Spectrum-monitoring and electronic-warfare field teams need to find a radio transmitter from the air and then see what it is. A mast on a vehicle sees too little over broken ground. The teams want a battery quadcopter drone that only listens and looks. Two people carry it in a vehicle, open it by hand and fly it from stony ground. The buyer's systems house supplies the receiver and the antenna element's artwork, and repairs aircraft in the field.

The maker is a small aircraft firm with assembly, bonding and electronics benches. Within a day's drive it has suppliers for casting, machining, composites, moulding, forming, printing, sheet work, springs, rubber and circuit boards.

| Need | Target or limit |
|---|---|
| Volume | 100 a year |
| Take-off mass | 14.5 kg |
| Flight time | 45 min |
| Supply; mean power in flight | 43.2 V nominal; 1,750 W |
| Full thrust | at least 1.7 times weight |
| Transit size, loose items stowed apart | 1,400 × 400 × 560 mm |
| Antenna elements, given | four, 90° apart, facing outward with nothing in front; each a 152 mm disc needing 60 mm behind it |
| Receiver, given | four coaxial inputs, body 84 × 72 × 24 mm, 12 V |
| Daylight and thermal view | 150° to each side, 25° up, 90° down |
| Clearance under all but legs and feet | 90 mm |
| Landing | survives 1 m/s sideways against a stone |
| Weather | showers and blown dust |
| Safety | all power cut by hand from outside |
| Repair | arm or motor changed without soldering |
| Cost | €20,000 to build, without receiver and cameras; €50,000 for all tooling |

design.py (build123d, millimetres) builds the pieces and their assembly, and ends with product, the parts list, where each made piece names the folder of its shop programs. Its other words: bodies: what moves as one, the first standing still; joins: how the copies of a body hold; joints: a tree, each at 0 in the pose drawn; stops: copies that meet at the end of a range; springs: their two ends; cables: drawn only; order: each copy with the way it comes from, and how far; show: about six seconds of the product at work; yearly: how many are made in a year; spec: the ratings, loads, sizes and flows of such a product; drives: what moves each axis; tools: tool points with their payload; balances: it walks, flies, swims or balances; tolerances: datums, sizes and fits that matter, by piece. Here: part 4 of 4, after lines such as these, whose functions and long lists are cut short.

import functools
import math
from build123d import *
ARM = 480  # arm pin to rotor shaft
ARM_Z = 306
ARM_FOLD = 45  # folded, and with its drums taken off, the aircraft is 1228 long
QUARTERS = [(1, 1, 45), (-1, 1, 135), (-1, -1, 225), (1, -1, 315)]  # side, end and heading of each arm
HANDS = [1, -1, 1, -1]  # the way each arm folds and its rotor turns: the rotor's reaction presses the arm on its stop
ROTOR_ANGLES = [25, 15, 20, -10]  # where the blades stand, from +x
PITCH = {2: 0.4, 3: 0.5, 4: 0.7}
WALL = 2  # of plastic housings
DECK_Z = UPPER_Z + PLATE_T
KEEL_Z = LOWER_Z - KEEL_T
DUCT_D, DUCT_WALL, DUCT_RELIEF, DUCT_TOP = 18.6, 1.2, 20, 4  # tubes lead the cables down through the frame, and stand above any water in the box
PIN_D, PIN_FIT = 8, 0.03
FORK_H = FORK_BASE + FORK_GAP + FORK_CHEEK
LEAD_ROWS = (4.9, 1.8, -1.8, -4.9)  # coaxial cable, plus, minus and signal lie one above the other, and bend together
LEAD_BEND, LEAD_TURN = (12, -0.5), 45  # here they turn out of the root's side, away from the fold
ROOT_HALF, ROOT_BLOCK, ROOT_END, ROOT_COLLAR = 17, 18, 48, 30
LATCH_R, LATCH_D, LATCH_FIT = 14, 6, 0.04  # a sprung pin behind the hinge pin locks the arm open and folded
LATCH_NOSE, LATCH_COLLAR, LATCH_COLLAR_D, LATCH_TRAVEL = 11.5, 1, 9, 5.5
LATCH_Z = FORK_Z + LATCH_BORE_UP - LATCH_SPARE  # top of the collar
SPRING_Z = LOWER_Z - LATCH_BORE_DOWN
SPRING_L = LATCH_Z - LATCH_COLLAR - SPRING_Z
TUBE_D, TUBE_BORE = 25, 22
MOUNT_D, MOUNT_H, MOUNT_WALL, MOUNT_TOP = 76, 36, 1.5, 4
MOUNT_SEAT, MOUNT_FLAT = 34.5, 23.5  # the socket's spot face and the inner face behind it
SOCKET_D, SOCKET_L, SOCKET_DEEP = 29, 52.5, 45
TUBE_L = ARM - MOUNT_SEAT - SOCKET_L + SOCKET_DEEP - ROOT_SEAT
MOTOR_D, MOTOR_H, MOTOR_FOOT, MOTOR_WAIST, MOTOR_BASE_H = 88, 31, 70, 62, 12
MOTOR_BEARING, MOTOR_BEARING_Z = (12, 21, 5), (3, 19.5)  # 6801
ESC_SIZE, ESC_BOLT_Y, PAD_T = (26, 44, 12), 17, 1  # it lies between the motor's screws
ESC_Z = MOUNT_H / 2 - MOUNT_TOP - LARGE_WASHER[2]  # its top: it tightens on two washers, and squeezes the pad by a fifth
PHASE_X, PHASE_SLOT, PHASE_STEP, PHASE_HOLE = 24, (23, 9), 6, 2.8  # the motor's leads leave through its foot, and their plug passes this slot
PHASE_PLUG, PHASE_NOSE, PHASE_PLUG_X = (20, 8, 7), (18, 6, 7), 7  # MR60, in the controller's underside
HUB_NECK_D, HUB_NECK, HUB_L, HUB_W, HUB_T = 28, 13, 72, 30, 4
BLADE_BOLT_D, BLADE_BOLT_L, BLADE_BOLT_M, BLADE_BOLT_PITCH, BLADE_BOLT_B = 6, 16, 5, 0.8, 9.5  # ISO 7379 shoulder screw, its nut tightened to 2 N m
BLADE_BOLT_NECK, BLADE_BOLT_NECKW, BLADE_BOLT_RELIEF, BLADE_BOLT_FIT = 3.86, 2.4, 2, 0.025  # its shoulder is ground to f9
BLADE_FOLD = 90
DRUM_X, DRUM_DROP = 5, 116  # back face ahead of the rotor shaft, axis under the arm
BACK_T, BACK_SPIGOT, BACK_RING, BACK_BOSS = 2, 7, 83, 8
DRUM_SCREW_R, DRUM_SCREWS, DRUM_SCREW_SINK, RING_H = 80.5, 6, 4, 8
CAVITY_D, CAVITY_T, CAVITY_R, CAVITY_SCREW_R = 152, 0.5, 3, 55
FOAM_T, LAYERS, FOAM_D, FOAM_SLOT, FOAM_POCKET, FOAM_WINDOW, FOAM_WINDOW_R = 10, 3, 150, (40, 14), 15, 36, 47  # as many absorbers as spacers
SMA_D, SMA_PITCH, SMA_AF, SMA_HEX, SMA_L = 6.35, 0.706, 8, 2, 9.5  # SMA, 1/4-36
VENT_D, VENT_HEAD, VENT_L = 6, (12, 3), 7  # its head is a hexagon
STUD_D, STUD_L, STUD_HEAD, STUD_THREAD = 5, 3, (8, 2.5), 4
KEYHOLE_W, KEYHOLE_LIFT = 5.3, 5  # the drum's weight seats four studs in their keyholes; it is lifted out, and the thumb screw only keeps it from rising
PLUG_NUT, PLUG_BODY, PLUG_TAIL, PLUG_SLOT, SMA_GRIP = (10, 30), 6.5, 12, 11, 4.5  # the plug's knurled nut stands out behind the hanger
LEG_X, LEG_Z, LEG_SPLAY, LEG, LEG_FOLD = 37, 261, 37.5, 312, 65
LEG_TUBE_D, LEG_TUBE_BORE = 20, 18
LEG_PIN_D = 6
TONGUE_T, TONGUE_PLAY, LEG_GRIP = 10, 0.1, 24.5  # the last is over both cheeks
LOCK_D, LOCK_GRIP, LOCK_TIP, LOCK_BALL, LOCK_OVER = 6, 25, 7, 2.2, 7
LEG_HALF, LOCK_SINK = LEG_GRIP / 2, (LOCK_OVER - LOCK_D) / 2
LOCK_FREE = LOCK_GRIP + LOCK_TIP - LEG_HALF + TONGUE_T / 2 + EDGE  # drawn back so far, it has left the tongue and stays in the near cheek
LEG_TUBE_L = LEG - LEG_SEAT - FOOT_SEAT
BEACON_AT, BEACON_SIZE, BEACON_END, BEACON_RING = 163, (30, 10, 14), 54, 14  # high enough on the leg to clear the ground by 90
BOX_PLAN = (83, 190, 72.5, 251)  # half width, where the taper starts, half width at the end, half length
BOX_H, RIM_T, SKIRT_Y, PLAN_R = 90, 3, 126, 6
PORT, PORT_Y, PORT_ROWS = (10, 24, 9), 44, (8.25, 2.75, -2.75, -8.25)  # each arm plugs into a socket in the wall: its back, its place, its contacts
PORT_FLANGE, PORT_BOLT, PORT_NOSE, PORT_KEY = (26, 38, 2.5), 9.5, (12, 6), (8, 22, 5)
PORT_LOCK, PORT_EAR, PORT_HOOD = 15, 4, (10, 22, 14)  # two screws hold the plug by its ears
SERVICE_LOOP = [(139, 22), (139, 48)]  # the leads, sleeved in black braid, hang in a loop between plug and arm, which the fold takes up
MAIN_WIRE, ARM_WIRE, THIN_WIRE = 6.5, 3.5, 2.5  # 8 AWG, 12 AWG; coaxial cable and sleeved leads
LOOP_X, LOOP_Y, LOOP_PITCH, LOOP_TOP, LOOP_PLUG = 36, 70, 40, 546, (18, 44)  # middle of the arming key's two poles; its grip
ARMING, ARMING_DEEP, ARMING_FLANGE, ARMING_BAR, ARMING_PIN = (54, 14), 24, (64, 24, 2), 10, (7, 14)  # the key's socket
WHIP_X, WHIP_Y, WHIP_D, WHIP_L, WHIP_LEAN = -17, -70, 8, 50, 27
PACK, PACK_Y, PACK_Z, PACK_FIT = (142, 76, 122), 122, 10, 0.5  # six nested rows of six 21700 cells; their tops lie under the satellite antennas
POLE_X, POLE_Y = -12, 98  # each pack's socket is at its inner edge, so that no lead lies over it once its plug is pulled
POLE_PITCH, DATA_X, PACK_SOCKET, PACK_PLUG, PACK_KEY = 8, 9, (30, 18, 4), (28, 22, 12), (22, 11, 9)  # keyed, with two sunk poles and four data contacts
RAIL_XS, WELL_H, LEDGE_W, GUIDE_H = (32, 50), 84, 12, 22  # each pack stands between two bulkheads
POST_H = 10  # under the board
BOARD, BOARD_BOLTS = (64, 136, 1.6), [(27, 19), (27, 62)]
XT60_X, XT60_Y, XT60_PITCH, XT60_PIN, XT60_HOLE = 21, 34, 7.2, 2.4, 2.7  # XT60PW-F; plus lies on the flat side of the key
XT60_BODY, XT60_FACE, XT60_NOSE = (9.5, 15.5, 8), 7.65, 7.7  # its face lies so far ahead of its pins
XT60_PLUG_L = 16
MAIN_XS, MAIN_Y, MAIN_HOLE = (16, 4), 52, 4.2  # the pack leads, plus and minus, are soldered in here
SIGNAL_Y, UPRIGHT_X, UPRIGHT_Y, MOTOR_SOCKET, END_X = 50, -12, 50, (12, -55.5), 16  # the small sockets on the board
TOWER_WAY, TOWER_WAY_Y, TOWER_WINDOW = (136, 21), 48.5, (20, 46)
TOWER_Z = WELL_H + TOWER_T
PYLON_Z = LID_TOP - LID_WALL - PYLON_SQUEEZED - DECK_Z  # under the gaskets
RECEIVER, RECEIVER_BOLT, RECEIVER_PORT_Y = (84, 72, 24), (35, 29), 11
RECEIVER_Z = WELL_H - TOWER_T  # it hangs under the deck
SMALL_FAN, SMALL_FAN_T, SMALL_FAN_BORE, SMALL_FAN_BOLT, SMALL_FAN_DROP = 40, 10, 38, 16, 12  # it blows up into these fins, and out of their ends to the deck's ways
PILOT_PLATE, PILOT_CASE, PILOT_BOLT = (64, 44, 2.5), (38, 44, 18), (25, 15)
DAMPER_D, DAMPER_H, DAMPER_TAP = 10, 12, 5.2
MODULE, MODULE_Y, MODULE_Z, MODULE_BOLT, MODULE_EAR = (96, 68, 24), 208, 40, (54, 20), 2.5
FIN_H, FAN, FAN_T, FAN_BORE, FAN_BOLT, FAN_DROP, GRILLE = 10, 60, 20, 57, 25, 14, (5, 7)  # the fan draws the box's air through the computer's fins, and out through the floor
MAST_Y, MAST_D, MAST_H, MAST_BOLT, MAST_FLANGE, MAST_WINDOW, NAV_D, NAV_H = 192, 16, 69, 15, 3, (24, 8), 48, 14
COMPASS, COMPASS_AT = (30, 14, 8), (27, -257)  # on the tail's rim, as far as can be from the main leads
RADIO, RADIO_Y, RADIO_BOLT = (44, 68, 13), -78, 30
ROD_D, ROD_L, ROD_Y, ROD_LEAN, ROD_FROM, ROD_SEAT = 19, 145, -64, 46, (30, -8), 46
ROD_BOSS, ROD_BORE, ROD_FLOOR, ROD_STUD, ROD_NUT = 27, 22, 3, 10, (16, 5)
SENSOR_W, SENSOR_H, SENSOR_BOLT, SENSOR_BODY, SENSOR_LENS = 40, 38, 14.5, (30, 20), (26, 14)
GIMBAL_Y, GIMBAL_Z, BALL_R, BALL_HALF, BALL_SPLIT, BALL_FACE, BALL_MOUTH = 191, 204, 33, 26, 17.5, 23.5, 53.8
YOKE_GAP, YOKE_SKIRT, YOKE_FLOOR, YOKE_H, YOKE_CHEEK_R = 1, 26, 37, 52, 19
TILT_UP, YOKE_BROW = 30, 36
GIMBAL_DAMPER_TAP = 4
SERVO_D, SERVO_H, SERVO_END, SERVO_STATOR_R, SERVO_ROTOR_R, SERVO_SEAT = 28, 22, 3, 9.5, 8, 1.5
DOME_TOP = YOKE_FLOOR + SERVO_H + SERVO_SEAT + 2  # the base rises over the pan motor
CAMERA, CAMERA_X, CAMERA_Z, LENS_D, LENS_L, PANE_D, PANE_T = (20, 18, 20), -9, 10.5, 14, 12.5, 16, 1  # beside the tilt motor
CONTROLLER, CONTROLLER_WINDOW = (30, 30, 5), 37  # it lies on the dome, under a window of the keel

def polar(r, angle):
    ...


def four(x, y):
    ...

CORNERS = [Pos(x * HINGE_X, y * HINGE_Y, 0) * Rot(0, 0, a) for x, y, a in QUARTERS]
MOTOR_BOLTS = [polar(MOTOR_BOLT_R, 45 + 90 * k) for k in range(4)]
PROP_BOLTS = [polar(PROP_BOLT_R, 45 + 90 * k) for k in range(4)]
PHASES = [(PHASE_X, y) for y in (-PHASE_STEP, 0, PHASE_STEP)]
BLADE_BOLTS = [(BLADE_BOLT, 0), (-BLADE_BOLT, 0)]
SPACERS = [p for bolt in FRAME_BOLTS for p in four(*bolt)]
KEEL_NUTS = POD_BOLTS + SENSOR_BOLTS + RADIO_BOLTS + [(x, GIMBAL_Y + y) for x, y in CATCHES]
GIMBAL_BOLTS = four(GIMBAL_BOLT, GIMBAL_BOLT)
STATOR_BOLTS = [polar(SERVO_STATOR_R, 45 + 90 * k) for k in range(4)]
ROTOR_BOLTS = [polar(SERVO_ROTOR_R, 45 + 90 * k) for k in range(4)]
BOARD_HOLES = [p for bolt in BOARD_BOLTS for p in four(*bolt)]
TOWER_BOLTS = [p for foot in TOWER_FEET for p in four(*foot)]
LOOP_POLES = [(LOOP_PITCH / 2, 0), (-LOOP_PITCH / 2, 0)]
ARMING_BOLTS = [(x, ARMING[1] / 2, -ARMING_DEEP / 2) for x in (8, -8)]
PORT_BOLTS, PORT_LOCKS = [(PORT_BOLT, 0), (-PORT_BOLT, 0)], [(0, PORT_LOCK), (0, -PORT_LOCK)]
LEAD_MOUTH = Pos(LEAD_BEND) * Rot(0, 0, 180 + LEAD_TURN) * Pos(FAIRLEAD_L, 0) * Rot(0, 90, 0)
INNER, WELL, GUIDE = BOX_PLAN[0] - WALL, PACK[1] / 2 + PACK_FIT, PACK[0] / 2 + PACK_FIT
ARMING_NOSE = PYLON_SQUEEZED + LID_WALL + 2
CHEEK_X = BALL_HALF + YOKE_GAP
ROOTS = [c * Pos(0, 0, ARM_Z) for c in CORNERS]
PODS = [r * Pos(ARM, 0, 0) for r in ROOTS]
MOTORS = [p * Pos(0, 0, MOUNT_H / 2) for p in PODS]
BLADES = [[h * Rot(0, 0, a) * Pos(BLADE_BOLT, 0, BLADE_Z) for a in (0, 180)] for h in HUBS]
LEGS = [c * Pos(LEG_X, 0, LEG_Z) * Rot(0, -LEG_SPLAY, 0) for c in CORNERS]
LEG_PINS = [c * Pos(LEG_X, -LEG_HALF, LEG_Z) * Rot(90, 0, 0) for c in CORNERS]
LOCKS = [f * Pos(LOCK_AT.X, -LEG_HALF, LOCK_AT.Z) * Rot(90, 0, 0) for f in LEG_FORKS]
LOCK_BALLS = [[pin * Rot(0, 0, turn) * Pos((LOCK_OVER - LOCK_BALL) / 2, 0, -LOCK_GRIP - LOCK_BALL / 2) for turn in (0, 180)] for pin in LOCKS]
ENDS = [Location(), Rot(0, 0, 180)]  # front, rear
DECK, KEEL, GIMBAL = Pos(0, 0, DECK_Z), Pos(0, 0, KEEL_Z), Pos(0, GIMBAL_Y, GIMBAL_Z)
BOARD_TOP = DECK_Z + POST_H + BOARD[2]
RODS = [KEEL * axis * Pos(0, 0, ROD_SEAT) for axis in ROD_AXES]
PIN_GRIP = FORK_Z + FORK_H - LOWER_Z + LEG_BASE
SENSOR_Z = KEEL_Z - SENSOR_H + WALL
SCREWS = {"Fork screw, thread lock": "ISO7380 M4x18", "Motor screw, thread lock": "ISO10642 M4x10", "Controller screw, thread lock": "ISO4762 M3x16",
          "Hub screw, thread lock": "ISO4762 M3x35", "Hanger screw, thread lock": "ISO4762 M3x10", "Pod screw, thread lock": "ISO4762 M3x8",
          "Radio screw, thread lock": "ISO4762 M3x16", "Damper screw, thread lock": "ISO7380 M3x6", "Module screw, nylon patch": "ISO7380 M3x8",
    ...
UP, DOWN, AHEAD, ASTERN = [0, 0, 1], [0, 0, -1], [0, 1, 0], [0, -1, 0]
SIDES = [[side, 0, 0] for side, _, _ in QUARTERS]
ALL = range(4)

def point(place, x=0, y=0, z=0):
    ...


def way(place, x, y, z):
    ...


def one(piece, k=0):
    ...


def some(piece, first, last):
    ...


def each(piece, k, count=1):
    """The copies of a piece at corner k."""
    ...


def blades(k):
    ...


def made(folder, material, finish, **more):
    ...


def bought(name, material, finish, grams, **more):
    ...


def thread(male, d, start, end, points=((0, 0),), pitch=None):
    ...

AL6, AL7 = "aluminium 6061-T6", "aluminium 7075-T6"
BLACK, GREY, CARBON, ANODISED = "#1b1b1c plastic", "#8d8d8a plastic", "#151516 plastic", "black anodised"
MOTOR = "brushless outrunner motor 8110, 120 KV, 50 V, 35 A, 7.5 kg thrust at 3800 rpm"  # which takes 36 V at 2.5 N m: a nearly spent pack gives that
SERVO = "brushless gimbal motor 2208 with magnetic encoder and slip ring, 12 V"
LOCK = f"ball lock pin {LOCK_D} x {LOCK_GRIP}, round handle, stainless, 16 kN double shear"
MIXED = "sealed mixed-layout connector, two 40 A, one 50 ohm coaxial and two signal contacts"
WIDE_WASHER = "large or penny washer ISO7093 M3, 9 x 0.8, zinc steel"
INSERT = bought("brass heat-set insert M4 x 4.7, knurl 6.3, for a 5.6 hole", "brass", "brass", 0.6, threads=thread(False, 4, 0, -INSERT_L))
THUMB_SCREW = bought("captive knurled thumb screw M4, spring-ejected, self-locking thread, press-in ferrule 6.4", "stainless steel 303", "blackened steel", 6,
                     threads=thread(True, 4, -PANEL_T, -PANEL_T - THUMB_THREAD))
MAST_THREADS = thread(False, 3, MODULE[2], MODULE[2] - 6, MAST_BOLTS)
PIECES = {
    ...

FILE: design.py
    "Gimbal base": made("gimbal_base", "PA12", BLACK),
    "Gimbal yoke": made("gimbal_yoke", "PA12", GREY),
    "Camera shell": made("camera_shell", "PA12", GREY),
    "Camera cap": made("camera_cap", "PA12", GREY),
    "Tilt pin": made("tilt_pin", AL6, "aluminium"),

    "Arm tube": bought(f"carbon fibre tube {TUBE_D} x {TUBE_BORE}, {TUBE_L:g} long", "carbon fibre", CARBON, 73),
    "Leg tube": bought(f"carbon fibre tube {LEG_TUBE_D} x {LEG_TUBE_BORE}, {LEG_TUBE_L} long", "carbon fibre", CARBON, 25),
    "Motor base": bought(MOTOR, "aluminium 7075", ANODISED, 55, threads=thread(False, 4, 0, MOTOR_BEARING_Z[0] + MOTOR_BEARING[2], MOTOR_BOLTS)),
    "Motor windings": bought(MOTOR, "copper on silicon steel", "copper", 125),
    "Motor bearing": bought(MOTOR, "bearing steel", "steel", 6),
    "Motor bell": bought(MOTOR, "aluminium and steel", ANODISED, 95, threads=thread(False, 3, MOTOR_H, MOTOR_H - 5.5, PROP_BOLTS)),
    "Speed controller": bought("potted brushless speed controller 12S, 50 V, 60 A, opto-isolated DShot input, MR60 motor socket", "aluminium", ANODISED, 32),
    "Motor plug": bought("MR60 three-pole cable plug, keyed, 60 A", "PA6", "yellow plastic", 4),
    "Propeller blade CCW": bought("folding propeller blade 28 x 9.2 inch, CCW, root bushed for a 6 mm bolt", "carbon fibre", CARBON, 40),
    "Propeller blade CW": bought("folding propeller blade 28 x 9.2 inch, CW, root bushed for a 6 mm bolt", "carbon fibre", CARBON, 40),
    "Arm pin": bought(f"clevis pin {PIN_D} x {PIN_GRIP + 3}, grooved for a retaining clip", "stainless steel 420", "stainless steel", 27),
    "Leg pin": bought(f"clevis pin {LEG_PIN_D} x {LEG_GRIP + 3:.0f}, grooved for a retaining clip", "stainless steel 420", "stainless steel", 6.5),
    "Fork dowel": bought("slotted spring pin ISO 8752 4 x 20, heavy duty, 11.24 kN", "spring steel", "zinc steel", 1.17),
    "Arm pin clip": {"bought": "DIN6799 6"},
    "Leg pin clip": {"bought": "DIN6799 4"},
    "Hinge bush": bought("flanged composite bush 8 x 10 x 7.5, flange 15", "mild steel strip with sintered bronze and PTFE lining", "tin-plated steel", 2.33),
    "Leg lock pin": bought(LOCK, "stainless steel 304", "stainless steel", 9.6),
    "Leg lock ball": bought(LOCK, "stainless steel 420", "stainless steel", 0.04),
    "Leg lock handle": bought(LOCK, "PA6", "black plastic", 3.8),
    "Frame spacer": bought("aluminium round spacer M3 x 8, plain, outside 6", "aluminium", "aluminium", 0.45),
    "Box sleeve": bought("aluminium round spacer M3 x 3, plain, outside 6", "aluminium", "aluminium", 0.16),
    "Catch sleeve": bought("aluminium round spacer M3 x 18, plain, outside 6", "aluminium", "aluminium", 1),
    "Catch washer": bought("penny washer M3, 15 x 1, stainless", "stainless steel 304", "stainless steel", 1.3),
    "Box washer": bought(WIDE_WASHER, "mild steel", "zinc steel", 0.35),
    "Controller washer": bought(WIDE_WASHER, "mild steel", "zinc steel", 0.35),
    "Clinch nut": {"bought": "CLINCH M3"},
    "Drum insert": INSERT,
    "Drum screw, nylon patch": bought("low-head shoulder screw 5 x 3, M4 x 4, head 8 x 2.5", "stainless steel 303", "blackened steel", 1.7,
                                      threads=thread(True, 4, -STUD_L - 0.5, -STUD_L - STUD_THREAD)),
    "Drum thumb screw": THUMB_SCREW,
    "Lid insert": INSERT,
    "Friction washer": bought("propeller blade washer 6.2 x 20 x 0.8, nylon", "nylon", "white plastic", 0.27),
    "Shell screw seal": bought("sealing washer 3 x 5.6 x 0.5, nylon", "nylon", "black plastic", 0.01),
    "Jack seal": bought("sealing washer 6.4 x 10 x 0.5, nylon", "nylon", "white plastic", 0.03),
    "Blade bolt": bought("shoulder screw 6 x 16, M5, ISO 7379, 12.9", "alloy steel 12.9", "blackened steel", 7.3,
                         threads=thread(True, BLADE_BOLT_M, -BLADE_BOLT_NECKW, -BLADE_BOLT_B, pitch=BLADE_BOLT_PITCH)),
    "Blade wave washer": {"bought": "DIN137 M6"},
    "Blade nut": {"bought": "ISO7040 M5"},
    "Rod nut": {"bought": "ISO4035 M10x0.75"},
    "Drum O-ring": {"bought": "ORING 170x2"},
    "Tilt bearing inner ring": {"bought": "BEARING 6802"},
    "Tilt bearing outer ring": {"bought": "BEARING 6802"},
    "Lid thumb screw": THUMB_SCREW,
    "SMA jack": bought("SMA end-launch bulkhead jack, 50 ohm", "brass", "gold", 3, threads=thread(True, SMA_D, 0, -SMA_L, pitch=SMA_PITCH)),
    "SMA nut": bought("SMA panel nut 1/4-36", "brass", "gold", 0.5, threads=thread(False, SMA_D, 0, SMA_HEX, pitch=SMA_PITCH)),
    "SMA plug": bought("SMA right-angle crimp plug with a long knurled hand nut, 50 ohm", "brass", "blackened steel", 9, threads=thread(False, SMA_D, 0, -SMA_GRIP, pitch=SMA_PITCH)),
    "Whip socket": bought("SMA bulkhead crimp jack, 50 ohm", "brass", "gold", 4, threads=thread(True, SMA_D, 0, SMA_L, pitch=SMA_PITCH)),
    "Drum vent": bought("membrane vent M6x0.75", "stainless steel 303", "stainless steel", 3, threads=thread(True, VENT_D, 0, -VENT_L, pitch=0.75)),
    "Vent nut": {"bought": "ISO4035 M6x0.75"},
    "Beacon": bought("remote identification beacon, self-powered, with a switch on its end face", "ABS", BLACK, 8),
    "Battery": bought("Li-ion smart battery pack 6S6P, 21.6 V, 30 Ah, with balancer, thermistor, isolated CAN monitor, keyed socket and a protection board that cuts only charging",
                      "lithium cells", "#27405e plastic", 2650),
    "Battery strap": bought("hook-and-loop strap 20 wide", "nylon webbing", "black fabric", 7, flexible=True),
    "Pack plug": bought("right-angle battery plug, two poles and four data contacts, keyed, shrouded and latching, 150 A", "PA6", BLACK, 18),
    "XT60 socket": bought("XT60PW-F right-angle board socket, 60 A", "PA6", "yellow plastic", 4),
    "XT60 plug": bought("XT60 cable plug, 60 A", "PA6", "yellow plastic", 4),
    "Arming socket": bought("two-pole touch-proof loop-key socket, 150 A, anti-spark", "PA6", BLACK, 32,
                            threads=[{"male": False, "d": 3, "pitch": PITCH[3], "from": [x, y, z], "to": [x, 0, z]} for x, y, z in ARMING_BOLTS]),
    "Arming plug": bought("two-pole loop key, pins 7 mm, 150 A, anti-spark", "PA6", BLACK, 30),
    "Grommet": bought("rubber grommet for a 12 mm hole, 12 x 8, 1.5 mm panel", "rubber", "black rubber", 0.9, flexible=True),
    "Arm socket": bought(f"{MIXED}: flanged panel socket", "PBT", BLACK, 13, threads=thread(False, 3, PORT_NOSE[1], PORT_NOSE[1] - PORT_KEY[2], PORT_LOCKS)),
    "Arm plug": bought(f"{MIXED}: cable plug", "PBT", BLACK, 11),
    "Whip antenna": bought("stub antenna 2.4 GHz, swivel, SMA", "TPU", BLACK, 7, threads=thread(False, SMA_D, 0, SMA_GRIP, pitch=SMA_PITCH)),
    "Rod antenna": bought("glass-fibre dipole antenna 2.3 GHz, stud mount", "glass fibre", BLACK, 45, threads=thread(True, ROD_STUD, 0, -ROD_STUD, pitch=0.75)),
    "Receiver": bought("four-channel direction-finding receiver module with heat sink and fan outlet, 12 V, 12 W", "aluminium", "aluminium", 245,
                       threads=thread(False, 3, 0, 6, four(*RECEIVER_BOLT)) + thread(False, 3, RECEIVER[2] + SMALL_FAN_DROP, RECEIVER[2], four(SMALL_FAN_BOLT, SMALL_FAN_BOLT))),
    "Receiver fan": bought("ball-bearing fan 12 V 1 W, 40 square, 10 thick, 11 m3/h", "PBT", "black plastic", 17),
    "Flight controller": bought("flight controller with two inertial units, barometer, control link, two battery CAN ports and two diode-coupled supply inputs, 5 to 15 V, 3 W", "aluminium", ANODISED, 75),
    "Mission computer": bought("mission computer module with heat sink, 12 V, 15 W", "aluminium", ANODISED, 230,
                               threads=MAST_THREADS + thread(False, 3, -FAN_DROP, 0, four(FAN_BOLT, FAN_BOLT))),
    "Navigation receiver": bought("multiband satellite navigation receiver with two-antenna heading, 12 V, 3 W", "aluminium", ANODISED, 170, threads=MAST_THREADS),
    "Navigation antenna": bought("multiband satellite antenna, 5 V", "ABS", "white plastic", 38, threads=thread(False, 3, 0, 6, [(0, MAST_BOLT), (0, -MAST_BOLT)])),
    "Compass": bought("three-axis compass module, CAN, 5 V", "ABS", BLACK, 5),
    "Data radio": bought("mesh data radio module with Ethernet switch, 12 V, 8 W", "aluminium", "aluminium", 60),
    "Downward sensor": bought("downward camera and laser range finder, 12 V, 1.5 W", "ABS", BLACK, 30),
    "Fan": bought("ball-bearing fan 12 V 2 W, 60 square, 20 thick, 36 m3/h", "PBT", "black plastic", 50),
    "Damper": bought("silicone gel vibration damper 10 x 12, 0.4 N/mm, tapped M3 at both ends", "silicone", "black rubber", 2.5,
                     threads=thread(False, 3, 0, DAMPER_TAP) + thread(False, 3, DAMPER_H, DAMPER_H - DAMPER_TAP)),
    "Gimbal damper": bought("silicone rubber vibration damper 10 x 12, 1 N/mm, 20 N in tension, tapped M3 at both ends", "silicone", "black rubber", 2.5,
                            threads=thread(False, 3, 0, GIMBAL_DAMPER_TAP) + thread(False, 3, DAMPER_H, DAMPER_H - GIMBAL_DAMPER_TAP)),
    "Gimbal controller": bought("two-axis gimbal controller with video encoder, 12 V, 3 W", "aluminium", ANODISED, 10),
    "Gimbal motor stator": bought(SERVO, "copper on silicon steel", ANODISED, 30, threads=thread(False, 2, 0, SERVO_END, STATOR_BOLTS)),
    "Gimbal motor rotor": bought(SERVO, "aluminium and steel", ANODISED, 18, threads=thread(False, 2, SERVO_H, SERVO_H - SERVO_END, ROTOR_BOLTS)),
    "Daylight camera": bought("daylight camera module with lens and inertial sensor, 5 V, 1 W", "aluminium", ANODISED, 18),
    "Infrared camera": bought("thermal camera core 640 x 512 with lens, 5 V, 1 W", "aluminium", ANODISED, 20),
    "Daylight window": bought("glass window 16 x 1, coated", "glass", "clear", 0.5),
    "Infrared window": bought("germanium window 16 x 1, coated", "germanium", "#30343c plastic", 1.1),
    **{name: {"bought": size} for name, size in SCREWS.items()},
}

ARM_PIECES = {"Arm root": 1, "Cable guide": 1, "Hinge bush": 2, "Arm tube": 1, "Mount socket": 1, "Motor mount": 1, "Motor base": 1, "Motor windings": 1, "Motor bearing": 2,
              "Motor screw, thread lock": 4, "Thermal pad": 1, "Controller washer": 2, "Speed controller": 1, "Controller screw, thread lock": 2, "Motor plug": 1,
              "Drum hanger": 1, "Hanger screw, thread lock": 4, "Drum back": 1, "Drum insert": 5, "Drum screw, nylon patch": 4, "Drum thumb screw": 1,
              "Drum O-ring": 1, "Antenna cavity": 1, "Cavity screw": 3, "SMA jack": 1, "Jack seal": 1, "SMA nut": 1, "SMA plug": 1, "Feed board": 1, "Absorber": LAYERS,
              "Foam spacer": LAYERS, "Antenna board": 1, "Drum shell": 1, "Drum ring": 1, "Shell screw seal": DRUM_SCREWS, "Shell screw": DRUM_SCREWS,
              "Drum vent": 1, "Vent nut": 1, "Jack lock plate": 1, "Lock plate screw": 2}
ROTOR_PIECES = {"Motor bell": 1, "Propeller hub": 1, "Hub cap": 1, "Hub screw, thread lock": 4, "Friction washer": 4, "Blade wave washer": 2, "Blade bolt": 2, "Blade nut": 2}
BODIES = {"frame": ["Lower plate-1"],
          "yoke": ["Gimbal yoke-1", "Gimbal motor rotor-1", "Gimbal motor stator-2", "Tilt pin-1", "Tilt bearing inner ring-1", *some("Gimbal screw, thread lock", 5, 12)],
          "camera": ["Camera shell-1", "Camera cap-1", "Gimbal motor rotor-2", "Tilt bearing outer ring-1", "Daylight camera-1", "Infrared camera-1",
                     "Daylight window-1", "Infrared window-1", *some("Gimbal screw, thread lock", 13, 16)]}
JOINTS = [{"name": "camera pan", "type": "hinge", "on": "frame", "moves": "yoke", "at": point(GIMBAL), "axis": UP, "range": [-170, 170]},
          {"name": "camera tilt", "type": "hinge", "on": "yoke", "moves": "camera", "at": point(GIMBAL), "axis": [1, 0, 0], "range": [-100, TILT_UP]}]
DRIVES = [{"joint": "camera pan", "by": ["Gimbal motor stator-1", "Gimbal motor rotor-1"], "rated": 0.05, "peak": 0.1, "speed": 90},
          {"joint": "camera tilt", "by": ["Gimbal motor stator-2", "Gimbal motor rotor-2"], "rated": 0.05, "peak": 0.1, "speed": 90}]
BOX_ENDS = ("Box nose-1", "Box tail-1")
JOINS = [*[[name, "Keel-1", "press"] for name in some("Clinch nut", 1, len(SPACERS + KEEL_NUTS))],
         *[[one("Lid insert", n), BOX_ENDS[n // 2], "press"] for n in ALL],  # melted in
         *[[name, "Box-1", "glue"] for name in (*BOX_ENDS, "Lid gasket-1")], *[[name, "Lid-1", "glue"] for name in some("Lid tab", 1, 4)],
         *[[name, "Box nose-1", "glue"] for name in some("Air filter", 1, 2)],
         ["Socket gasket-1", "Arming socket-1", "glue"], ["Whip gasket-1", "Avionics tower-1", "glue"],
         *[[one("Lid thumb screw", n), one("Lid tab", n), "press"] for n in ALL],
         *[[one("Battery strap", n), tied, "tie"] for n in (0, 1) for tied in (one("Battery", n), BOX_ENDS[n])],  # closed by hook and loop
         *[[name, "Box-1", "snap"] for name in some("Grommet", 1, 2)], ["Grommet-3", "Box nose-1", "snap"],
         ["Arming plug-1", "Arming socket-1", "press"], *[[one("Pack plug", n), one("Battery", n), "press"] for n in (0, 1)],  # held by sprung contacts
         ["Beacon holder-1", "Leg tube-4", "glue"], ["Beacon-1", "Beacon holder-1", "glue"], ["Downward sensor-1", "Sensor housing-1", "glue"],
         ["Compass-1", "Box tail-1", "glue"], ["Gimbal controller-1", "Gimbal base-1", "glue"], ["Tilt pin-1", "Gimbal yoke-1", "glue"], ["Tilt bearing outer ring-1", "Camera shell-1", "glue"],
         ["Tilt bearing inner ring-1", "Tilt pin-1", "glue"],
         *[[one(piece), "Camera cap-1", "glue"] for piece in ("Camera shell", "Daylight camera", "Infrared camera", "Daylight window", "Infrared window")]]
STOPS, SPRINGS = [], []
for k, (corner, hand) in enumerate(zip(CORNERS, HANDS)):
    arm, latch, rotor, leg, lock = (f"{name} {k + 1}" for name in ("arm", "latch", "rotor", "leg", "leg lock"))
    BODIES[arm] = [name for piece, count in ARM_PIECES.items() for name in each(piece, k, count)]
    BODIES[rotor] = [name for piece, count in ROTOR_PIECES.items() for name in each(piece, k, count)]
    BODIES[latch] = [one("Latch pin", k), one("Latch knob", k)]
    BODIES[leg] = [one(piece, k) for piece in ("Leg socket", "Leg tube", "Foot", "Foot pad")] + (["Beacon holder-1", "Beacon-1"] if k == 3 else [])
    BODIES[lock] = [one("Leg lock pin", k), one("Leg lock handle", k)]
    pressed = {f"lock ball {k + 1}{letter}": LOCK_SINK for letter in "ab"}  # the button lets both sink into the pin
    JOINTS += [
        {"name": latch, "type": "slide", "on": "frame", "moves": latch, "at": point(corner, -LATCH_R, 0, LATCH_Z), "axis": DOWN, "range": [0, LATCH_TRAVEL]},
        {"name": f"{arm} fold", "type": "hinge", "on": "frame", "moves": arm, "at": point(ROOTS[k]), "axis": [0, 0, hand], "range": [0, ARM_FOLD],
         "after": {latch: LATCH_TRAVEL, rotor: hand * ((QUARTERS[k][2] - ROTOR_ANGLES[k] + 90) % 180 - 90)},  # the blades are laid along the arm first
         "holds_by": [one("Latch pin", k), one("Arm root", k)]},
        {"name": rotor, "type": "hinge", "on": arm, "moves": rotor, "at": point(MOTORS[k]), "axis": [0, 0, hand]},
        {"name": lock, "type": "slide", "on": "frame", "moves": lock, "at": point(LOCKS[k]), "axis": way(LOCKS[k], 0, 0, 1),
         "range": [0, LOCK_GRIP + LOCK_TIP], "after": pressed, "comes_out": True, "holds_by": [one("Leg lock ball", 2 * k), one("Leg fork", k)]},
        {"name": f"{leg} fold", "type": "hinge", "on": "frame", "moves": leg, "at": point(LEGS[k]), "axis": way(corner, 0, 1, 0), "range": [0, LEG_FOLD],
         "after": {**pressed, lock: LOCK_FREE}, "holds_by": [one("Leg lock pin", k), one("Leg socket", k)], "lifted": True}]
    for body, name, place in zip(pressed, each("Leg lock ball", k, 2), LOCK_BALLS[k]):
        BODIES[body] = [name]
        JOINTS.append({"name": body, "type": "slide", "on": lock, "moves": body, "at": point(place), "axis": way(place, -1, 0, 0), "range": [0, LOCK_SINK],
                       "holds_by": [name, one("Leg lock pin", k)]})  # by the sprung spindle inside it
    DRIVES.append({"joint": rotor, "by": [one("Motor base", k), one("Motor bell", k)], "rated": 1.6, "peak": 2.5, "speed": 3800 * 6})
    for n, (name, place) in enumerate(zip(blades(k), BLADES[k])):
        body = f"blade {k + 1}{'ab'[n]}"
        BODIES[body] = [name]
        JOINTS.append({"name": f"{body} fold", "type": "hinge", "on": rotor, "moves": body, "at": point(place), "axis": UP, "range": [-BLADE_FOLD, BLADE_FOLD],
                       "holds_by": [each("Friction washer", k, 4)[n + 2], name]})
        STOPS += [{"joint": f"{body} fold", "at": at, "between": [name, one("Propeller hub", k)]} for at in (-BLADE_FOLD, BLADE_FOLD)]
    STOPS += [*[{"joint": f"{arm} fold", "at": at, "between": [one("Arm root", k), one("Arm fork", k)]} for at in (0, ARM_FOLD)],
              *[{"joint": f"{leg} fold", "at": at, "between": [one("Leg socket", k), one("Leg fork", k)]} for at in (0, LEG_FOLD)],
              {"joint": lock, "at": 0, "between": [one("Leg lock pin", k), one("Leg fork", k)]},
              {"joint": latch, "at": 0, "between": [one("Latch pin", k), one("Arm root", k)]},
              {"joint": latch, "at": LATCH_TRAVEL, "between": [one("Latch pin", k), one("Leg fork", k)]}]
    SPRINGS.append({"copy": one("Latch spring", k), "from": ["frame", point(corner, -LATCH_R, 0, SPRING_Z)], "to": [latch, point(corner, -LATCH_R, 0, SPRING_Z + SPRING_L)]})
    JOINS += [[one(a, k), one(b, k), how] for a, b, how in (
        ("Arm tube", "Arm root", "glue"), ("Cable guide", "Arm root", "glue"), ("Arm tube", "Mount socket", "glue"), ("Leg tube", "Leg socket", "glue"), ("Foot", "Leg tube", "glue"),
        ("Foot pad", "Foot", "glue"), ("Feed board", "SMA jack", "solder"), ("Antenna board", "Feed board", "solder"), ("Drum ring", "Drum shell", "glue"),
        ("Arm pin clip", "Arm pin", "clamp"), ("Leg pin clip", "Leg pin", "clamp"), ("Drum thumb screw", "Drum hanger", "press"),
        ("Mount socket", "Motor mount", "glue"),  # its thread is bonded in the jig that levels the motor
        ("Motor plug", "Speed controller", "press"), ("XT60 plug", "XT60 socket", "press"))]  # held by sprung contacts
    stack = [one("Antenna cavity", k), *each("Absorber", k, LAYERS), *each("Foam spacer", k, LAYERS), one("Antenna board", k)]
    JOINS += [[upper, lower, "glue"] for lower, upper in zip(stack, stack[1:])]
    JOINS += [[one("XT60 socket", k), "Power board-1", "solder"], *[[name, one("Arm root", k), "press"] for name in each("Hinge bush", k, 2)],
              *[[name, one("Arm fork", k), "press"] for name in each("Fork dowel", k, 2)],
              *[[name, one("Drum back", k), "press"] for name in each("Drum insert", k, 5)]]  # the inserts are melted in


# ---- Cables
def lead(d, finish, body, corners, radius=None):
    """A cable along straight runs with round bends. A name among the corners is the body that carries it from there on."""
    points, bodies = [], []
    for corner in corners:
        if isinstance(corner, str):
            body = corner
        else:
            points.append(Vector(corner))
            bodies.append(body)
    runs = [(b - a).normalized() for a, b in zip(points, points[1:])]
    through = [(bodies[0], points[0], runs[0])]
    for body, at, before, after in zip(bodies[1:], points[1:], runs, runs[1:]):
        cut = (radius or 3.2 * d) * math.tan(math.radians(before.get_angle(after)) / 2)
        through += [(body, at - before * cut, before), (body, at + after * cut, after)] if cut > 1.5 else [(body, at, (before + after).normalized())]
    through.append((bodies[-1], points[-1], runs[-1]))
    return {"d": d, "finish": finish, "through": [[body, [round(c, 2) for c in at], [round(c, 3) for c in along]] for body, at, along in through]}


def pair(d, body, corners, across=(1, 0, 0)):
    """The two cores of a supply, which stay side by side round each bend."""
    points, side = [Vector(at) for at in corners], Vector(across) * 0.52 * d
    runs, apart = [(b - a).normalized() for a, b in zip(points, points[1:])], [side]
    for before, after in zip(runs, runs[1:] + runs[-1:]):
        mitre = (before + after).normalized()
        apart.append(side - before * side.dot(mitre) / before.dot(mitre))
        side -= mitre * 2 * side.dot(mitre)
    return [lead(d, colour, body, [at + aside * s for at, aside in zip(points, apart)]) for s, colour in ((1, RED_WIRE), (-1, BLACK_WIRE))]


RED_WIRE, BLACK_WIRE, COAX, HARNESS, BRAID = "#c0281e rubber", "black rubber", "#a8825a plastic", "dark grey plastic", "black plastic"

def arm_cables(k):
    """The arm's own leads end in its plug, and short ones go on from the socket. Each list runs: coaxial cable, plus, minus, signal."""
    (side, end, _), arm, hand = QUARTERS[k], f"arm {k + 1}", HANDS[k]

    def box(x, y, z):
        return (side * x, end * y, z)

    def tube(u, v, w):
        return point(ROOTS[k], u, hand * v, w)

    def pod(x, y, z):
        return point(PODS[k], x, y, z)

    hood, back, face, radius = BOX_PLAN[0] + PORT_NOSE[1] + PORT_HOOD[2], BOX_PLAN[0] - PORT[2], -ESC_SIZE[0] / 2, 3.2 * ARM_WIRE
    plug_x, plug_z, port_z = XT60_X + XT60_FACE + XT60_PLUG_L, BOARD_TOP + XT60_BODY[2] / 2, DECK_Z + RECEIVER_Z - RECEIVER[2] / 2
    drop, inlet = DRUM_X + BACK_BOSS + CAVITY_T - SMA_L + SMA_GRIP - PLUG_NUT[1] - PLUG_BODY / 2, -MOUNT_SEAT - SOCKET_L
    poles = [XT60_Y + s * side * end * XT60_PITCH / 2 for s in (1, -1)]  # plus is on the flat side of each socket
    starts = [[box(RECEIVER[0] / 2 + 10, RECEIVER_PORT_Y, port_z), box(back - 10, RECEIVER_PORT_Y, port_z)],
              *[[box(plug_x, y, plug_z), box(plug_x + 5, y, plug_z)] for y in poles],
              [box(BOARD[0] / 2 - 2, SIGNAL_Y, BOARD_TOP + 2), box(plug_x + 10, SIGNAL_Y, BOARD_TOP + 2)]]
    ends = [[pod(-ARM / 3, 2, -6), pod(inlet, 0, -5), pod(-12, 0, -5), pod(-12, 0, -45), pod(drop, 0, -75), pod(drop, 0, PLUG_TAIL - DRUM_DROP)],
            *[[pod(-ARM / 3, 2 * s, 0), pod(inlet, 5 * s, 4), pod(face, 5 * s, 4)] for s in (1, -1)],
            [pod(-ARM / 3, -2, 7), pod(inlet, 0, 4), pod(face, 0, 4)]]
    cables = []
    for (d, finish), row, contact, start, far in zip(((THIN_WIRE, COAX), (ARM_WIRE, RED_WIRE), (ARM_WIRE, BLACK_WIRE), (THIN_WIRE, HARNESS)), LEAD_ROWS, PORT_ROWS, starts, ends):
        z, twist = ARM_Z + contact, [pod(n * ARM / 6 - ARM, *polar(1.2 * row, 90 - 45 * n)) for n in (1, 2)]
        loop = lead(d, BRAID, "frame", [box(hood, PORT_Y, z), box(hood + 6, PORT_Y, z), *[box(x, y, ARM_Z + row) for x, y in SERVICE_LOOP]], radius)
        loop["through"] += lead(d, BRAID, arm, [tube(*point(LEAD_MOUTH)[:2], row), tube(*LEAD_BEND, row), tube(ROOT_END, 0, row), *twist, *far])["through"]
        cables += [lead(d, finish, "frame", [*start, box(back - (5 if d == ARM_WIRE else 10), PORT_Y, z), box(back, PORT_Y, z)]), loop]
    plug, bend = ESC_Z - ESC_SIZE[2] - PHASE_PLUG[2], (PHASE_X - PHASE_PLUG_X) / 2
    return cables + [lead(THIN_WIRE, BLACK_WIRE, arm, [pod(PHASE_PLUG_X, y, plug), pod(PHASE_PLUG_X, y, plug - bend), pod(x, y, plug - bend), pod(x, y, MOUNT_H / 2 + MOTOR_BASE_H + 6)])
                     for x, y in PHASES]


def inside(corners):
    """From the box's underside."""
    return [point(DECK, *at) for at in corners]


def main_cables():
    """Go and return lie side by side, from the packs to the board, and all of them between the packs. A data lead joins each pack to the flight controller."""
    tail, z, board, radius = POLE_Y - PACK_PLUG[1] / 2, PACK_Z + PACK[2] + PACK_SOCKET[2] + PACK_PLUG[2] / 2, POST_H + BOARD[2], LOOP_PITCH / 2 - 0.2
    (live, _), (armed, _), (plus, minus) = *[(LOOP_X + x, y) for x, y in LOOP_POLES], MAIN_XS
    inner, outer, data = POLE_X + POLE_PITCH / 2, POLE_X - POLE_PITCH / 2, POLE_X - DATA_X - 1
    socket, key, loop, turn = PYLON_Z - ARMING_DEEP, PYLON_Z + ARMING_NOSE, LOOP_TOP - MAIN_WIRE / 2 - DECK_Z, LOOP_Y - 35
    runs = [(RED_WIRE, [(inner, tail, z), (inner, tail - 10, z), (inner, turn, socket + 8), (live, turn, socket + 8), (live, LOOP_Y - ARMING[1] / 2, socket + 8)]),
            (RED_WIRE, [(live, LOOP_Y, key + ARMING_BAR), (live, LOOP_Y, loop), (armed, LOOP_Y, loop), (armed, LOOP_Y, key + LOOP_PLUG[1])]),  # the key's loop
            (RED_WIRE, [(armed, LOOP_Y, socket), (armed, LOOP_Y, socket - 20), (plus, MAIN_Y, socket - 50), (plus, MAIN_Y, board)]),
            (BLACK_WIRE, [(outer, tail, z), (outer, tail - 20, z), (outer, 0, z + 20), (-inner, 20 - tail, z), (-inner, -tail, z)]),  # joins the packs in series, with slack for their plugs
            (BLACK_WIRE, [(-outer, -tail, z), (-outer, 0, z), (minus, MAIN_Y, z), (minus, MAIN_Y, board)])]
    port = TOWER_Z + DAMPER_H + 11
    monitor = [(data, tail, z), (data, tail - 12, z), (-40, 10, z), (-40, 10, port), (-PILOT_CASE[0] / 2, 10, port)]
    return [*[lead(MAIN_WIRE, colour, "frame", inside(corners), radius) for colour, corners in runs],
            *[lead(THIN_WIRE, HARNESS, "frame", inside([(s * x, s * y, z) for x, y, z in monitor])) for s in (1, -1)]]


def box_cables():
    """The leads of radio, sensor and gimbal are laid with the box. Each has a loop that lets it hang out of its duct, to be plugged into its unit from below."""
    socket, floor, over, edge, lane = POST_H + BOARD[2] + 2, 5.5, DUCT_TOP + 4, BOARD[1] / 2 - 2, sum(RAIL_XS) / 2
    gap, face, module_z, mast, antenna = PACK_Y + WELL + WALL + 3.5, MODULE_Y - MODULE[1] / 2, MODULE_Z + MODULE[2] / 2, MODULE_Z + MODULE[2], MODULE_Z + MODULE[2] + MAST_H
    pilot, side, receiver, hoop = TOWER_Z + DAMPER_H + 11, PILOT_CASE[1] / 2, RECEIVER_Z - RECEIVER[2] / 2, MODULE_Z - 6
    radio, sensor, gimbal = KEEL_Z - DECK_Z, SENSOR_Z + SENSOR_BODY[1] - DECK_Z, GIMBAL_Z + DOME_TOP + CONTROLLER[2] - DECK_Z
    window, bay, blower, under = mast + 16, -edge - 8, MODULE_Z - FAN_DROP - FAN_T / 2, RECEIVER_Z - RECEIVER[2]
    (across, astern), compass, cooler = COMPASS_AT, BOX_H + COMPASS[2] / 2, under - SMALL_FAN_DROP - SMALL_FAN_T / 2

    def to_module(x, end):
        return [(x, end * gap, floor), (x, end * gap, module_z), (x, end * face, module_z)]

    leads = [*[[(s * END_X, s * edge, socket), (s * END_X, s * (edge + 7), socket), (s * END_X, s * (edge + 16), floor), *to_module(s * END_X, s)]
               for s in (1, -1)],  # navigation receiver, computer
             [(0, edge, socket), (0, edge + 7, socket), (0, edge + 16, floor), (0, face, floor), (0, face, hoop), (0, GIMBAL_Y - 1.5, hoop), (0, GIMBAL_Y - 1.5, gimbal)],
             [(0, -edge, socket), (0, bay, socket), (14, bay, socket), (14, bay, hoop + 14), (0, RADIO_Y + 2, hoop + 14), (0, RADIO_Y + 2, radio)],
             *[[(x, y, socket), (x, y, pilot), (x, math.copysign(side, y), pilot)] for x, y in ((UPRIGHT_X, UPRIGHT_Y), MOTOR_SOCKET)],  # the flight controller's two supplies
             [(UPRIGHT_X, -UPRIGHT_Y, socket), (UPRIGHT_X, -UPRIGHT_Y, receiver), (UPRIGHT_X, -RECEIVER[1] / 2, receiver)],
             [(across, astern + COMPASS[1] / 2, compass), (across, astern + 20, compass), (across, astern + 20, mast + 1), (across, -gap, mast + 1), (across, -gap, floor + 3),
              (across, bay, floor + 3), (across, bay, module_z), (2, -TOWER_WAY_Y, receiver), (2, -TOWER_WAY_Y, pilot), (2, -side, pilot)]]  # the compass, to the flight controller
    sideways = [(1.6, [(2 - BOARD[0] / 2, 0, socket), (-46, 0, socket), (-46, -12, over), (-14, -12, over), (0, 0, over), (0, 0, sensor)]),  # downward sensor
                (1.2, [(FAN / 2, -MODULE_Y, blower), (MODULE[0] / 2 - 3, -MODULE_Y, blower), (MODULE[0] / 2 - 3, -MODULE_Y, MODULE_Z)]),
                (1.2, [(SMALL_FAN / 2, 0, cooler), (RECEIVER[0] / 2 - 2, 0, cooler), (RECEIVER[0] / 2 - 2, 0, under)])]
    links = [[(-28, -RECEIVER[1] / 2, receiver), (-28, bay, receiver), (-28, bay, floor), *to_module(-28, -1)],
             [(-1.5, RADIO_Y - 1.5, radio), (-1.5, RADIO_Y - 1.5, module_z), (-22, RADIO_Y, module_z), (-22, RADIO_Y, floor), *to_module(-22, -1)],
             [(0, GIMBAL_Y + 1.5, gimbal), (0, GIMBAL_Y + 1.5, hoop), (lane, GIMBAL_Y, hoop), (lane, GIMBAL_Y, floor), (lane, RADIO_Y, floor), (22, RADIO_Y, floor),
              (22, RADIO_Y, module_z + 6), (1.5, RADIO_Y - 1.5, module_z + 6), (1.5, RADIO_Y - 1.5, radio)]]
    coaxes = [[(WHIP_X, WHIP_Y, PYLON_Z - WALL - PLUG_TAIL), (WHIP_X, WHIP_Y, pilot), (UPRIGHT_X, -TOWER_WAY_Y, pilot), (UPRIGHT_X, -side, pilot)],
              [(0, MAST_Y, mast), (0, MAST_Y, antenna)],
              [*reversed(to_module(-lane, 1)), (-lane, -gap, floor), (-lane, -gap, window), (0, -gap - 4, window), (0, -MAST_Y, window), (0, -MAST_Y, antenna)]]
    return [*[core for corners in leads for core in pair(1.6, "frame", inside(corners))], *[core for d, corners in sideways for core in pair(d, "frame", inside(corners), (0, 1, 0))],
            *[lead(THIN_WIRE, HARNESS, "frame", inside(corners)) for corners in links], *[lead(THIN_WIRE, COAX, "frame", inside(corners)) for corners in coaxes]]


def rod_cables():
    """Each lies in a loop beside the radio, so that the pod hangs a hand's width under the keel while they are plugged in."""
    port, back, z = RADIO[0] / 2, RADIO_Y - 28, -4
    return [lead(1.8, COAX, "frame", [*[point(KEEL, s * x, y, z) for x, y in ((port, RADIO_Y), (port + 6.5, RADIO_Y), (port + 6.5, back), (port + 19, back), (port + 19, back + 18))],
                                      point(rod, 0, 0, 4 - ROD_SEAT), point(rod, 0, 0, -ROD_STUD)]) for s, rod in zip((1, -1), RODS)]


def gimbal_cables():
    """Each ends at a slip ring in a motor."""
    deck, boss = YOKE_FLOOR + 5, CHEEK_X - SERVO_H
    runs = [("frame", [(0, DOME_TOP), (0, YOKE_FLOOR + SERVO_H)]), ("yoke", [(SERVO_D / 2, deck), (CHEEK_X + 1.5, deck), (CHEEK_X + 1.5, 12), (CHEEK_X, 7)]),
            *[("camera", [(boss, s), (CAMERA_X + CAMERA[0] / 2 - 0.5, 2 * s)]) for s in (1, -1)]]
    return [core for body, corners in runs for core in pair(1, body, [point(GIMBAL, x, 0, z) for x, z in corners], (0, 1, 0))]


# ---- Order of assembly
def put(names, start=None, travel=0, **more):
    return {"put": [names] if isinstance(names, str) else names, **({"from": start, "travel": travel} if start else {}), **more}


def group(name, steps, start, travel, **more):
    return [{"group": name, "steps": steps}, put(f"@{name}", start, travel, **more)]


def arm_steps(k):
    out, back, n = way(CORNERS[k], 1, 0, 0), way(CORNERS[k], -1, 0, 0), k + 1
    washers, bushes = each("Friction washer", k, 4), each("Hinge bush", k, 2)
    feed = [put(one("SMA jack", k)), put(one("Feed board", k), out, 10)]
    shell = [put(one("Drum shell", k)), put(one("Drum vent", k), out, 10), put(one("Vent nut", k), back, 100), put(one("Drum ring", k), back, 20)]
    drum = [put(one("Drum back", k)), put(each("Drum insert", k, 5), back, 10), put(one("Drum O-ring", k), out, 10), put(one("Antenna cavity", k), out, 25),
            put(each("Cavity screw", k, 3), out, 90), put(one("Jack lock plate", k), out, 90), put(each("Lock plate screw", k, 2), out, 90),
            *group(f"feed {n}", feed, out, 95), put(one("Jack seal", k), back, 15), put(one("SMA nut", k), back, 15),
            *[put(name, out, 90) for name in each("Absorber", k, LAYERS) + each("Foam spacer", k, LAYERS) + [one("Antenna board", k)]],
            *group(f"shell {n}", shell, out, 100), put(each("Shell screw seal", k, DRUM_SCREWS), back, 10), put(each("Shell screw", k, DRUM_SCREWS), back, 20),
            put(each("Drum screw, nylon patch", k, 4), back, 10)]
    propeller = [put(one("Propeller hub", k)), put(washers[:2], UP, 15), put(blades(k), UP, 20), put(washers[2:], UP, 10), put(each("Blade wave washer", k, 2), UP, 10),
                 put(one("Hub cap", k), UP, 10), put(each("Blade bolt", k, 2), UP, 30), put(each("Blade nut", k, 2), DOWN, 12)]
    arm = [put(one("Motor mount", k)), put(one("Mount socket", k), back, 15), put(one("Arm tube", k), back, 50),
           *group(f"root {n}", [put(one("Arm root", k)), put(bushes[0], UP, 10), put(bushes[1], DOWN, 10), put(one("Cable guide", k), back, 30)], back, 40),
           put(one("Thermal pad", k), DOWN, 40), put(each("Controller washer", k, 2), DOWN, 40),
           put(one("Speed controller", k), DOWN, 40), put(each("Controller screw, thread lock", k, 2), DOWN, 40),
           put([one("Motor base", k), one("Motor windings", k), one("Motor bell", k), *each("Motor bearing", k, 2)], UP, 10),
           put(each("Motor screw, thread lock", k, 4), DOWN, 45), put(one("Motor plug", k), DOWN, 30),
           put(one("Drum hanger", k), DOWN, 10), put(each("Hanger screw, thread lock", k, 4), DOWN, 15),
           *group(f"drum {n}", drum, None, 0, path=[[0, 0, KEYHOLE_LIFT], way(CORNERS[k], 40, 0, 0)]), put(one("Drum thumb screw", k), back, 12), put(one("SMA plug", k), back, 25),
           *group(f"propeller {n}", propeller, UP, 10), put(each("Hub screw, thread lock", k, 4), UP, 40)]
    pulled = {one(piece, k): [0, 0, -LATCH_TRAVEL] for piece in ("Latch pin", "Latch knob")}
    return [*group(f"arm {n}", arm, out, 40, aside=pulled), put(one("Arm pin", k), UP, PIN_GRIP + 6), put(one("Arm pin clip", k), way(CORNERS[k], 0, -1, 0), 12),
            put(one("Arm plug", k), SIDES[k], 10), put(each("Arm plug screw, nylon patch", k, 2), SIDES[k], 20)]


def leg_steps(k):
    along, across = way(LEGS[k], 0, 0, -1), way(LEG_PINS[k], 0, 0, 1)
    tag = [put("Beacon holder-1", along, LEG - BEACON_AT), put("Beacon-1", way(LEGS[k], -1, 0, 0), 35)] if k == 3 else []
    sunk = {name: way(place, -LOCK_SINK, 0, 0) for name, place in zip(each("Leg lock ball", k, 2), LOCK_BALLS[k])}
    leg = [put(one("Leg socket", k)), put(one("Leg tube", k), along, 40), *tag, put(one("Foot", k), along, 25), put(one("Foot pad", k), along, 10)]
    return [*group(f"leg {k + 1}", leg, along, 35), put(one("Leg pin", k), across, LEG_GRIP + 6), put(one("Leg pin clip", k), way(CORNERS[k], 1, 0, 0), 12),
            put([one("Leg lock pin", k), one("Leg lock handle", k), *sunk], across, LOCK_GRIP + LOCK_TIP + 3, aside=sunk)]


def gimbal_steps():
    right, left = [1, 0, 0], [-1, 0, 0]
    cap = [put("Camera cap-1"), put(["Daylight window-1", "Infrared window-1"], AHEAD, 5), put(["Daylight camera-1", "Infrared camera-1"], ASTERN, 15)]
    head = [put("Camera shell-1"), put(["Gimbal motor stator-2", "Gimbal motor rotor-2"], right, 25), put(some("Gimbal screw, thread lock", 13, 16), left, 35),
            put(["Tilt bearing inner ring-1", "Tilt bearing outer ring-1"], left, 8), *group("cameras", cap, AHEAD, 30)]
    return [put("Gimbal yoke-1"), put(["Gimbal motor stator-1", "Gimbal motor rotor-1"], UP, 18), put(some("Gimbal screw, thread lock", 5, 8), DOWN, 15),
            *group("camera head", head, DOWN, 60), put(some("Gimbal screw, thread lock", 9, 12), right, 10), put("Tilt pin-1", left, 15),
            put("Gimbal base-1", UP, 8), put(some("Gimbal screw, thread lock", 1, 4), UP, 10), put("Gimbal controller-1", UP, 5)]


def keel_steps():
    return [put("Keel-1"), put(some("Clinch nut", 1, len(SPACERS)), DOWN, 5), put(some("Clinch nut", len(SPACERS) + 1, len(SPACERS + KEEL_NUTS)), UP, 5),
            put(some("Gimbal damper", 1, 4), DOWN, 5), put(some("Keel screw, thread lock", 1, 4), UP, 10)]


def payload_steps():
    """All that hangs under the keel goes on after the modules, from below."""
    pod = [put("Radio pod-1"), *[step for n, rod in enumerate(RODS) for step in (put(one("Rod nut", n), way(rod, 0, 0, -1), 60), put(one("Rod antenna", n), way(rod, 0, 0, 1), 15))]]
    return [put("Data radio-1", DOWN, 5), put(some("Radio screw, thread lock", 1, 2), DOWN, 20), *group("radio pod", pod, DOWN, 20),
            *group("sensor", [put("Sensor housing-1"), put("Downward sensor-1", UP, 55)], DOWN, 5), put(some("Pod screw, thread lock", 1, 6), DOWN, 45),
            *group("gimbal", gimbal_steps(), DOWN, 15),
            *[put(name, path=[[0, 0, -36], [x, y, 0]]) for name, (x, y) in zip(some("Damper screw, thread lock", 9, 12), GIMBAL_BOLTS)],
            *[put(some(piece, 1, 2), DOWN, 30) for piece in ("Catch sleeve", "Catch washer", "Catch screw, thread lock")]]


def box_steps():
    box = [put("Box-1"), put("Box nose-1", AHEAD, 10), put("Box tail-1", ASTERN, 10),
           *[put(one("Lid insert", k), side, 10) for k, side in enumerate(SIDES)], put("Compass-1", UP, 5),
           put("Lid gasket-1", UP, 5), put(some("Air filter", 1, 2), UP, 100), put(some("Grommet", 1, 3), UP, 8)]
    return [*group("box", box, UP, 60), *[put(some(piece, 1, len(SPACERS)), UP, 100) for piece in ("Box sleeve", "Box washer", "Box screw, nylon patch")],
            *[put(each("Box clip", n, 2), way(end, 0, 1, 0), 25) for n, end in enumerate(ENDS)], put(some("Clip screw", 1, 4), DOWN, 22),
            *group("power board", [put("Power board-1"), put(some("XT60 socket", 1, 4), UP, 6)], UP, 100), put(some("Board screw", 1, len(BOARD_HOLES)), UP, 100),
            *[step for k, side in enumerate(SIDES)  # each socket's leads go in through its port, and are plugged in before it is screwed on
              for step in (put(one("XT60 plug", k), side, 10), put(one("Arm socket", k), side, 12), put(each("Port screw", k, 2), side, 12))]]


def equipment_steps():
    """All leads are plugged into the board, and the modules go over them."""
    def mast(n):
        bolts = some("Module screw, nylon patch", 5, 12)
        return [put(one("Antenna mast", n), UP, 5), put(bolts[2 * n:2 * n + 2], UP, 12), put(one("Navigation antenna", n), UP, 5), put(bolts[2 * n + 4:2 * n + 6], DOWN, 12)]

    tower = [put("Avionics tower-1"), put(some("Damper", 1, 4), UP, 5), put(some("Damper screw, thread lock", 1, 4), DOWN, 10), put("Receiver-1", DOWN, 10),
             put("Receiver fan-1", DOWN, 5), put(some("Receiver fan screw, thread lock", 1, 4), DOWN, 20),
             put(some("Module screw, nylon patch", 1, 4), UP, 20), put("Flight controller-1", UP, 5), put(some("Damper screw, thread lock", 5, 8), UP, 10),
             put("Arming socket-1", UP, 30), put(some("Module screw, nylon patch", 13, 14), AHEAD, 12), put("Socket gasket-1", UP, 10),
             put("Whip socket-1", DOWN, 110), put("SMA nut-5", UP, 10), put("Whip gasket-1", UP, 10)]
    computer = [put("Mission computer-1"), put("Fan-1", DOWN, 5), put(some("Fan screw, thread lock", 1, 4), DOWN, 35), *mast(1)]
    return [*group("tower", tower, UP, 100),
            *group("navigation", [put("Navigation receiver-1"), *mast(0)], UP, 100), *group("computer", computer, UP, 100),
            put(some("Equipment screw", 1, len(TOWER_BOLTS) + 8), UP, 100)]


def closing_steps():
    """As before each flight: the arming plug goes in last."""
    return [put(some("Battery", 1, 2), UP, 100), put(some("Battery strap", 1, 2), in_place="tied"), put(some("Pack plug", 1, 2), UP, 15),
            *group("lid", [put("Lid-1"), *[put(one("Lid tab", k), side, 10) for k, side in enumerate(SIDES)]], UP, 135), *[put(one("Lid thumb screw", k), side, 12) for k, side in enumerate(SIDES)],
            put("Whip antenna-1", UP, 10), put("Arming plug-1", UP, 20)]


ORDER = [put("Lower plate-1"), put(some("Frame spacer", 1, len(SPACERS)), UP, 10), put(some("Arm fork", 1, 4), UP, 10), put("Upper plate-1", UP, FORK_H),
         put(some("Latch pin", 1, 4), DOWN, 25), put(some("Latch spring", 1, 4), DOWN, 30), put(some("Leg fork", 1, 4), DOWN, 20),
         put(some("Fork dowel", 1, 8), UP, 25), put(some("Fork screw, thread lock", 1, 16), UP, 50), put(some("Latch knob", 1, 4), DOWN, 10),
         *group("keel", keel_steps(), DOWN, 10), *box_steps(),
         *[step for k in ALL for step in leg_steps(k)], *[step for k in ALL for step in arm_steps(k)], *equipment_steps(), *payload_steps(), *closing_steps()]


def flying(turns, **more):
    return {**{f"rotor {k + 1}": 360 * turns for k in ALL}, **more}


product = {
    "name": "Folding radio-sensing quadcopter drone",
    "yearly": 100,
    "pieces": PIECES,
    "bodies": BODIES,
    "joins": JOINS,
    "joints": JOINTS,
    "stops": STOPS,
    "springs": SPRINGS,
    "drives": DRIVES,
    "tolerances": {piece: {"features": [{"at": [x, y, z], "size": size, "position": zone} for x, y in BLADE_BOLTS]}  # both shoulders go through any cap into any hub
                   for piece, z, size, zone in (("Propeller hub", HUB_NECK + HUB_T - 1, "H11", 0.05), ("Hub cap", HUB_T / 2, "H7", 0.03))},
    "tools": [{"on": "Camera cap-1", "at": point(GIMBAL, CAMERA_X, BALL_FACE, 0), "payload_kg": 0}],  # it carries nothing but its own sensors
    "balances": True,
    # Rails; the packs hold 1300 Wh, some 40 minutes of hover
    #   43.2 V: two 6S packs in series, each on one keyed plug -> arming key, which cuts all that the packs feed -> 150 A fuse and shunt on the power board; 42 A in hover, 120 A at most
    #     each pack reports its cell voltages, charge and temperature on an isolated CAN lead of its own to the flight controller, which will not arm on unequal packs,
    #     and flies home and lands by the weaker or hotter one; no pack opens the circuit in flight
    #   12 V, 0.6 A, the flight controller's own: a converter with a fuse of its own on the power board -> first input of the flight controller, and nothing else
    #   12 V, 5 A: step-down converter on the power board -> a fuse each -> receiver and computer with their fans, navigation receiver, radio, gimbal controller, downward sensor
    #   5 V, 2 A: converter behind that 12 V -> second input of the flight controller, which stands by
    # Loads
    #   each rotor motor: three phases, on one plug, from its 60 A speed controller, which has a 12 AWG pair from an XT60 socket and a signal lead of its own
    #     from the flight controller, by way of the board and the arm's plug; no brake, no encoder
    #   pan and tilt motors, their encoders and both cameras: from the gimbal controller, through the slip ring in each motor
    #   drums: one coaxial cable each, all four of one length, through the arm's plug to the receiver; rods: to the radio; whip: to the flight controller's control link, which can cut the motors
    #   heading: two satellite antennas 384 apart, each with a coaxial cable to the navigation receiver; the compass in the tail stands by, on a lead to the flight controller
    #   Ethernet joins receiver, gimbal and radio to the computer; each module's lead carries its rail and the payloads' CAN bus, and is drawn as two cores
    "cables": [*main_cables(), *box_cables(), *rod_cables(), *gimbal_cables(), *[cable for k in ALL for cable in arm_cables(k)]],
    "order": ORDER,
    "show": [{"move": flying(3), "seconds": 1.5, "steady": True},
             {"move": flying(7, **{"camera pan": 120, "camera tilt": -30}), "seconds": 1.5, "steady": True},
             {"move": flying(11, **{"camera pan": -120, "camera tilt": -70}), "seconds": 1.5, "steady": True},
             {"move": flying(15, **{"camera pan": 0, "camera tilt": 0}), "seconds": 1.5, "steady": True}],
    "spec": {"grams": 14500, "volts": 43.2, "watts": 1750, "run_hours": 0.75, "use": "outdoor"},
}
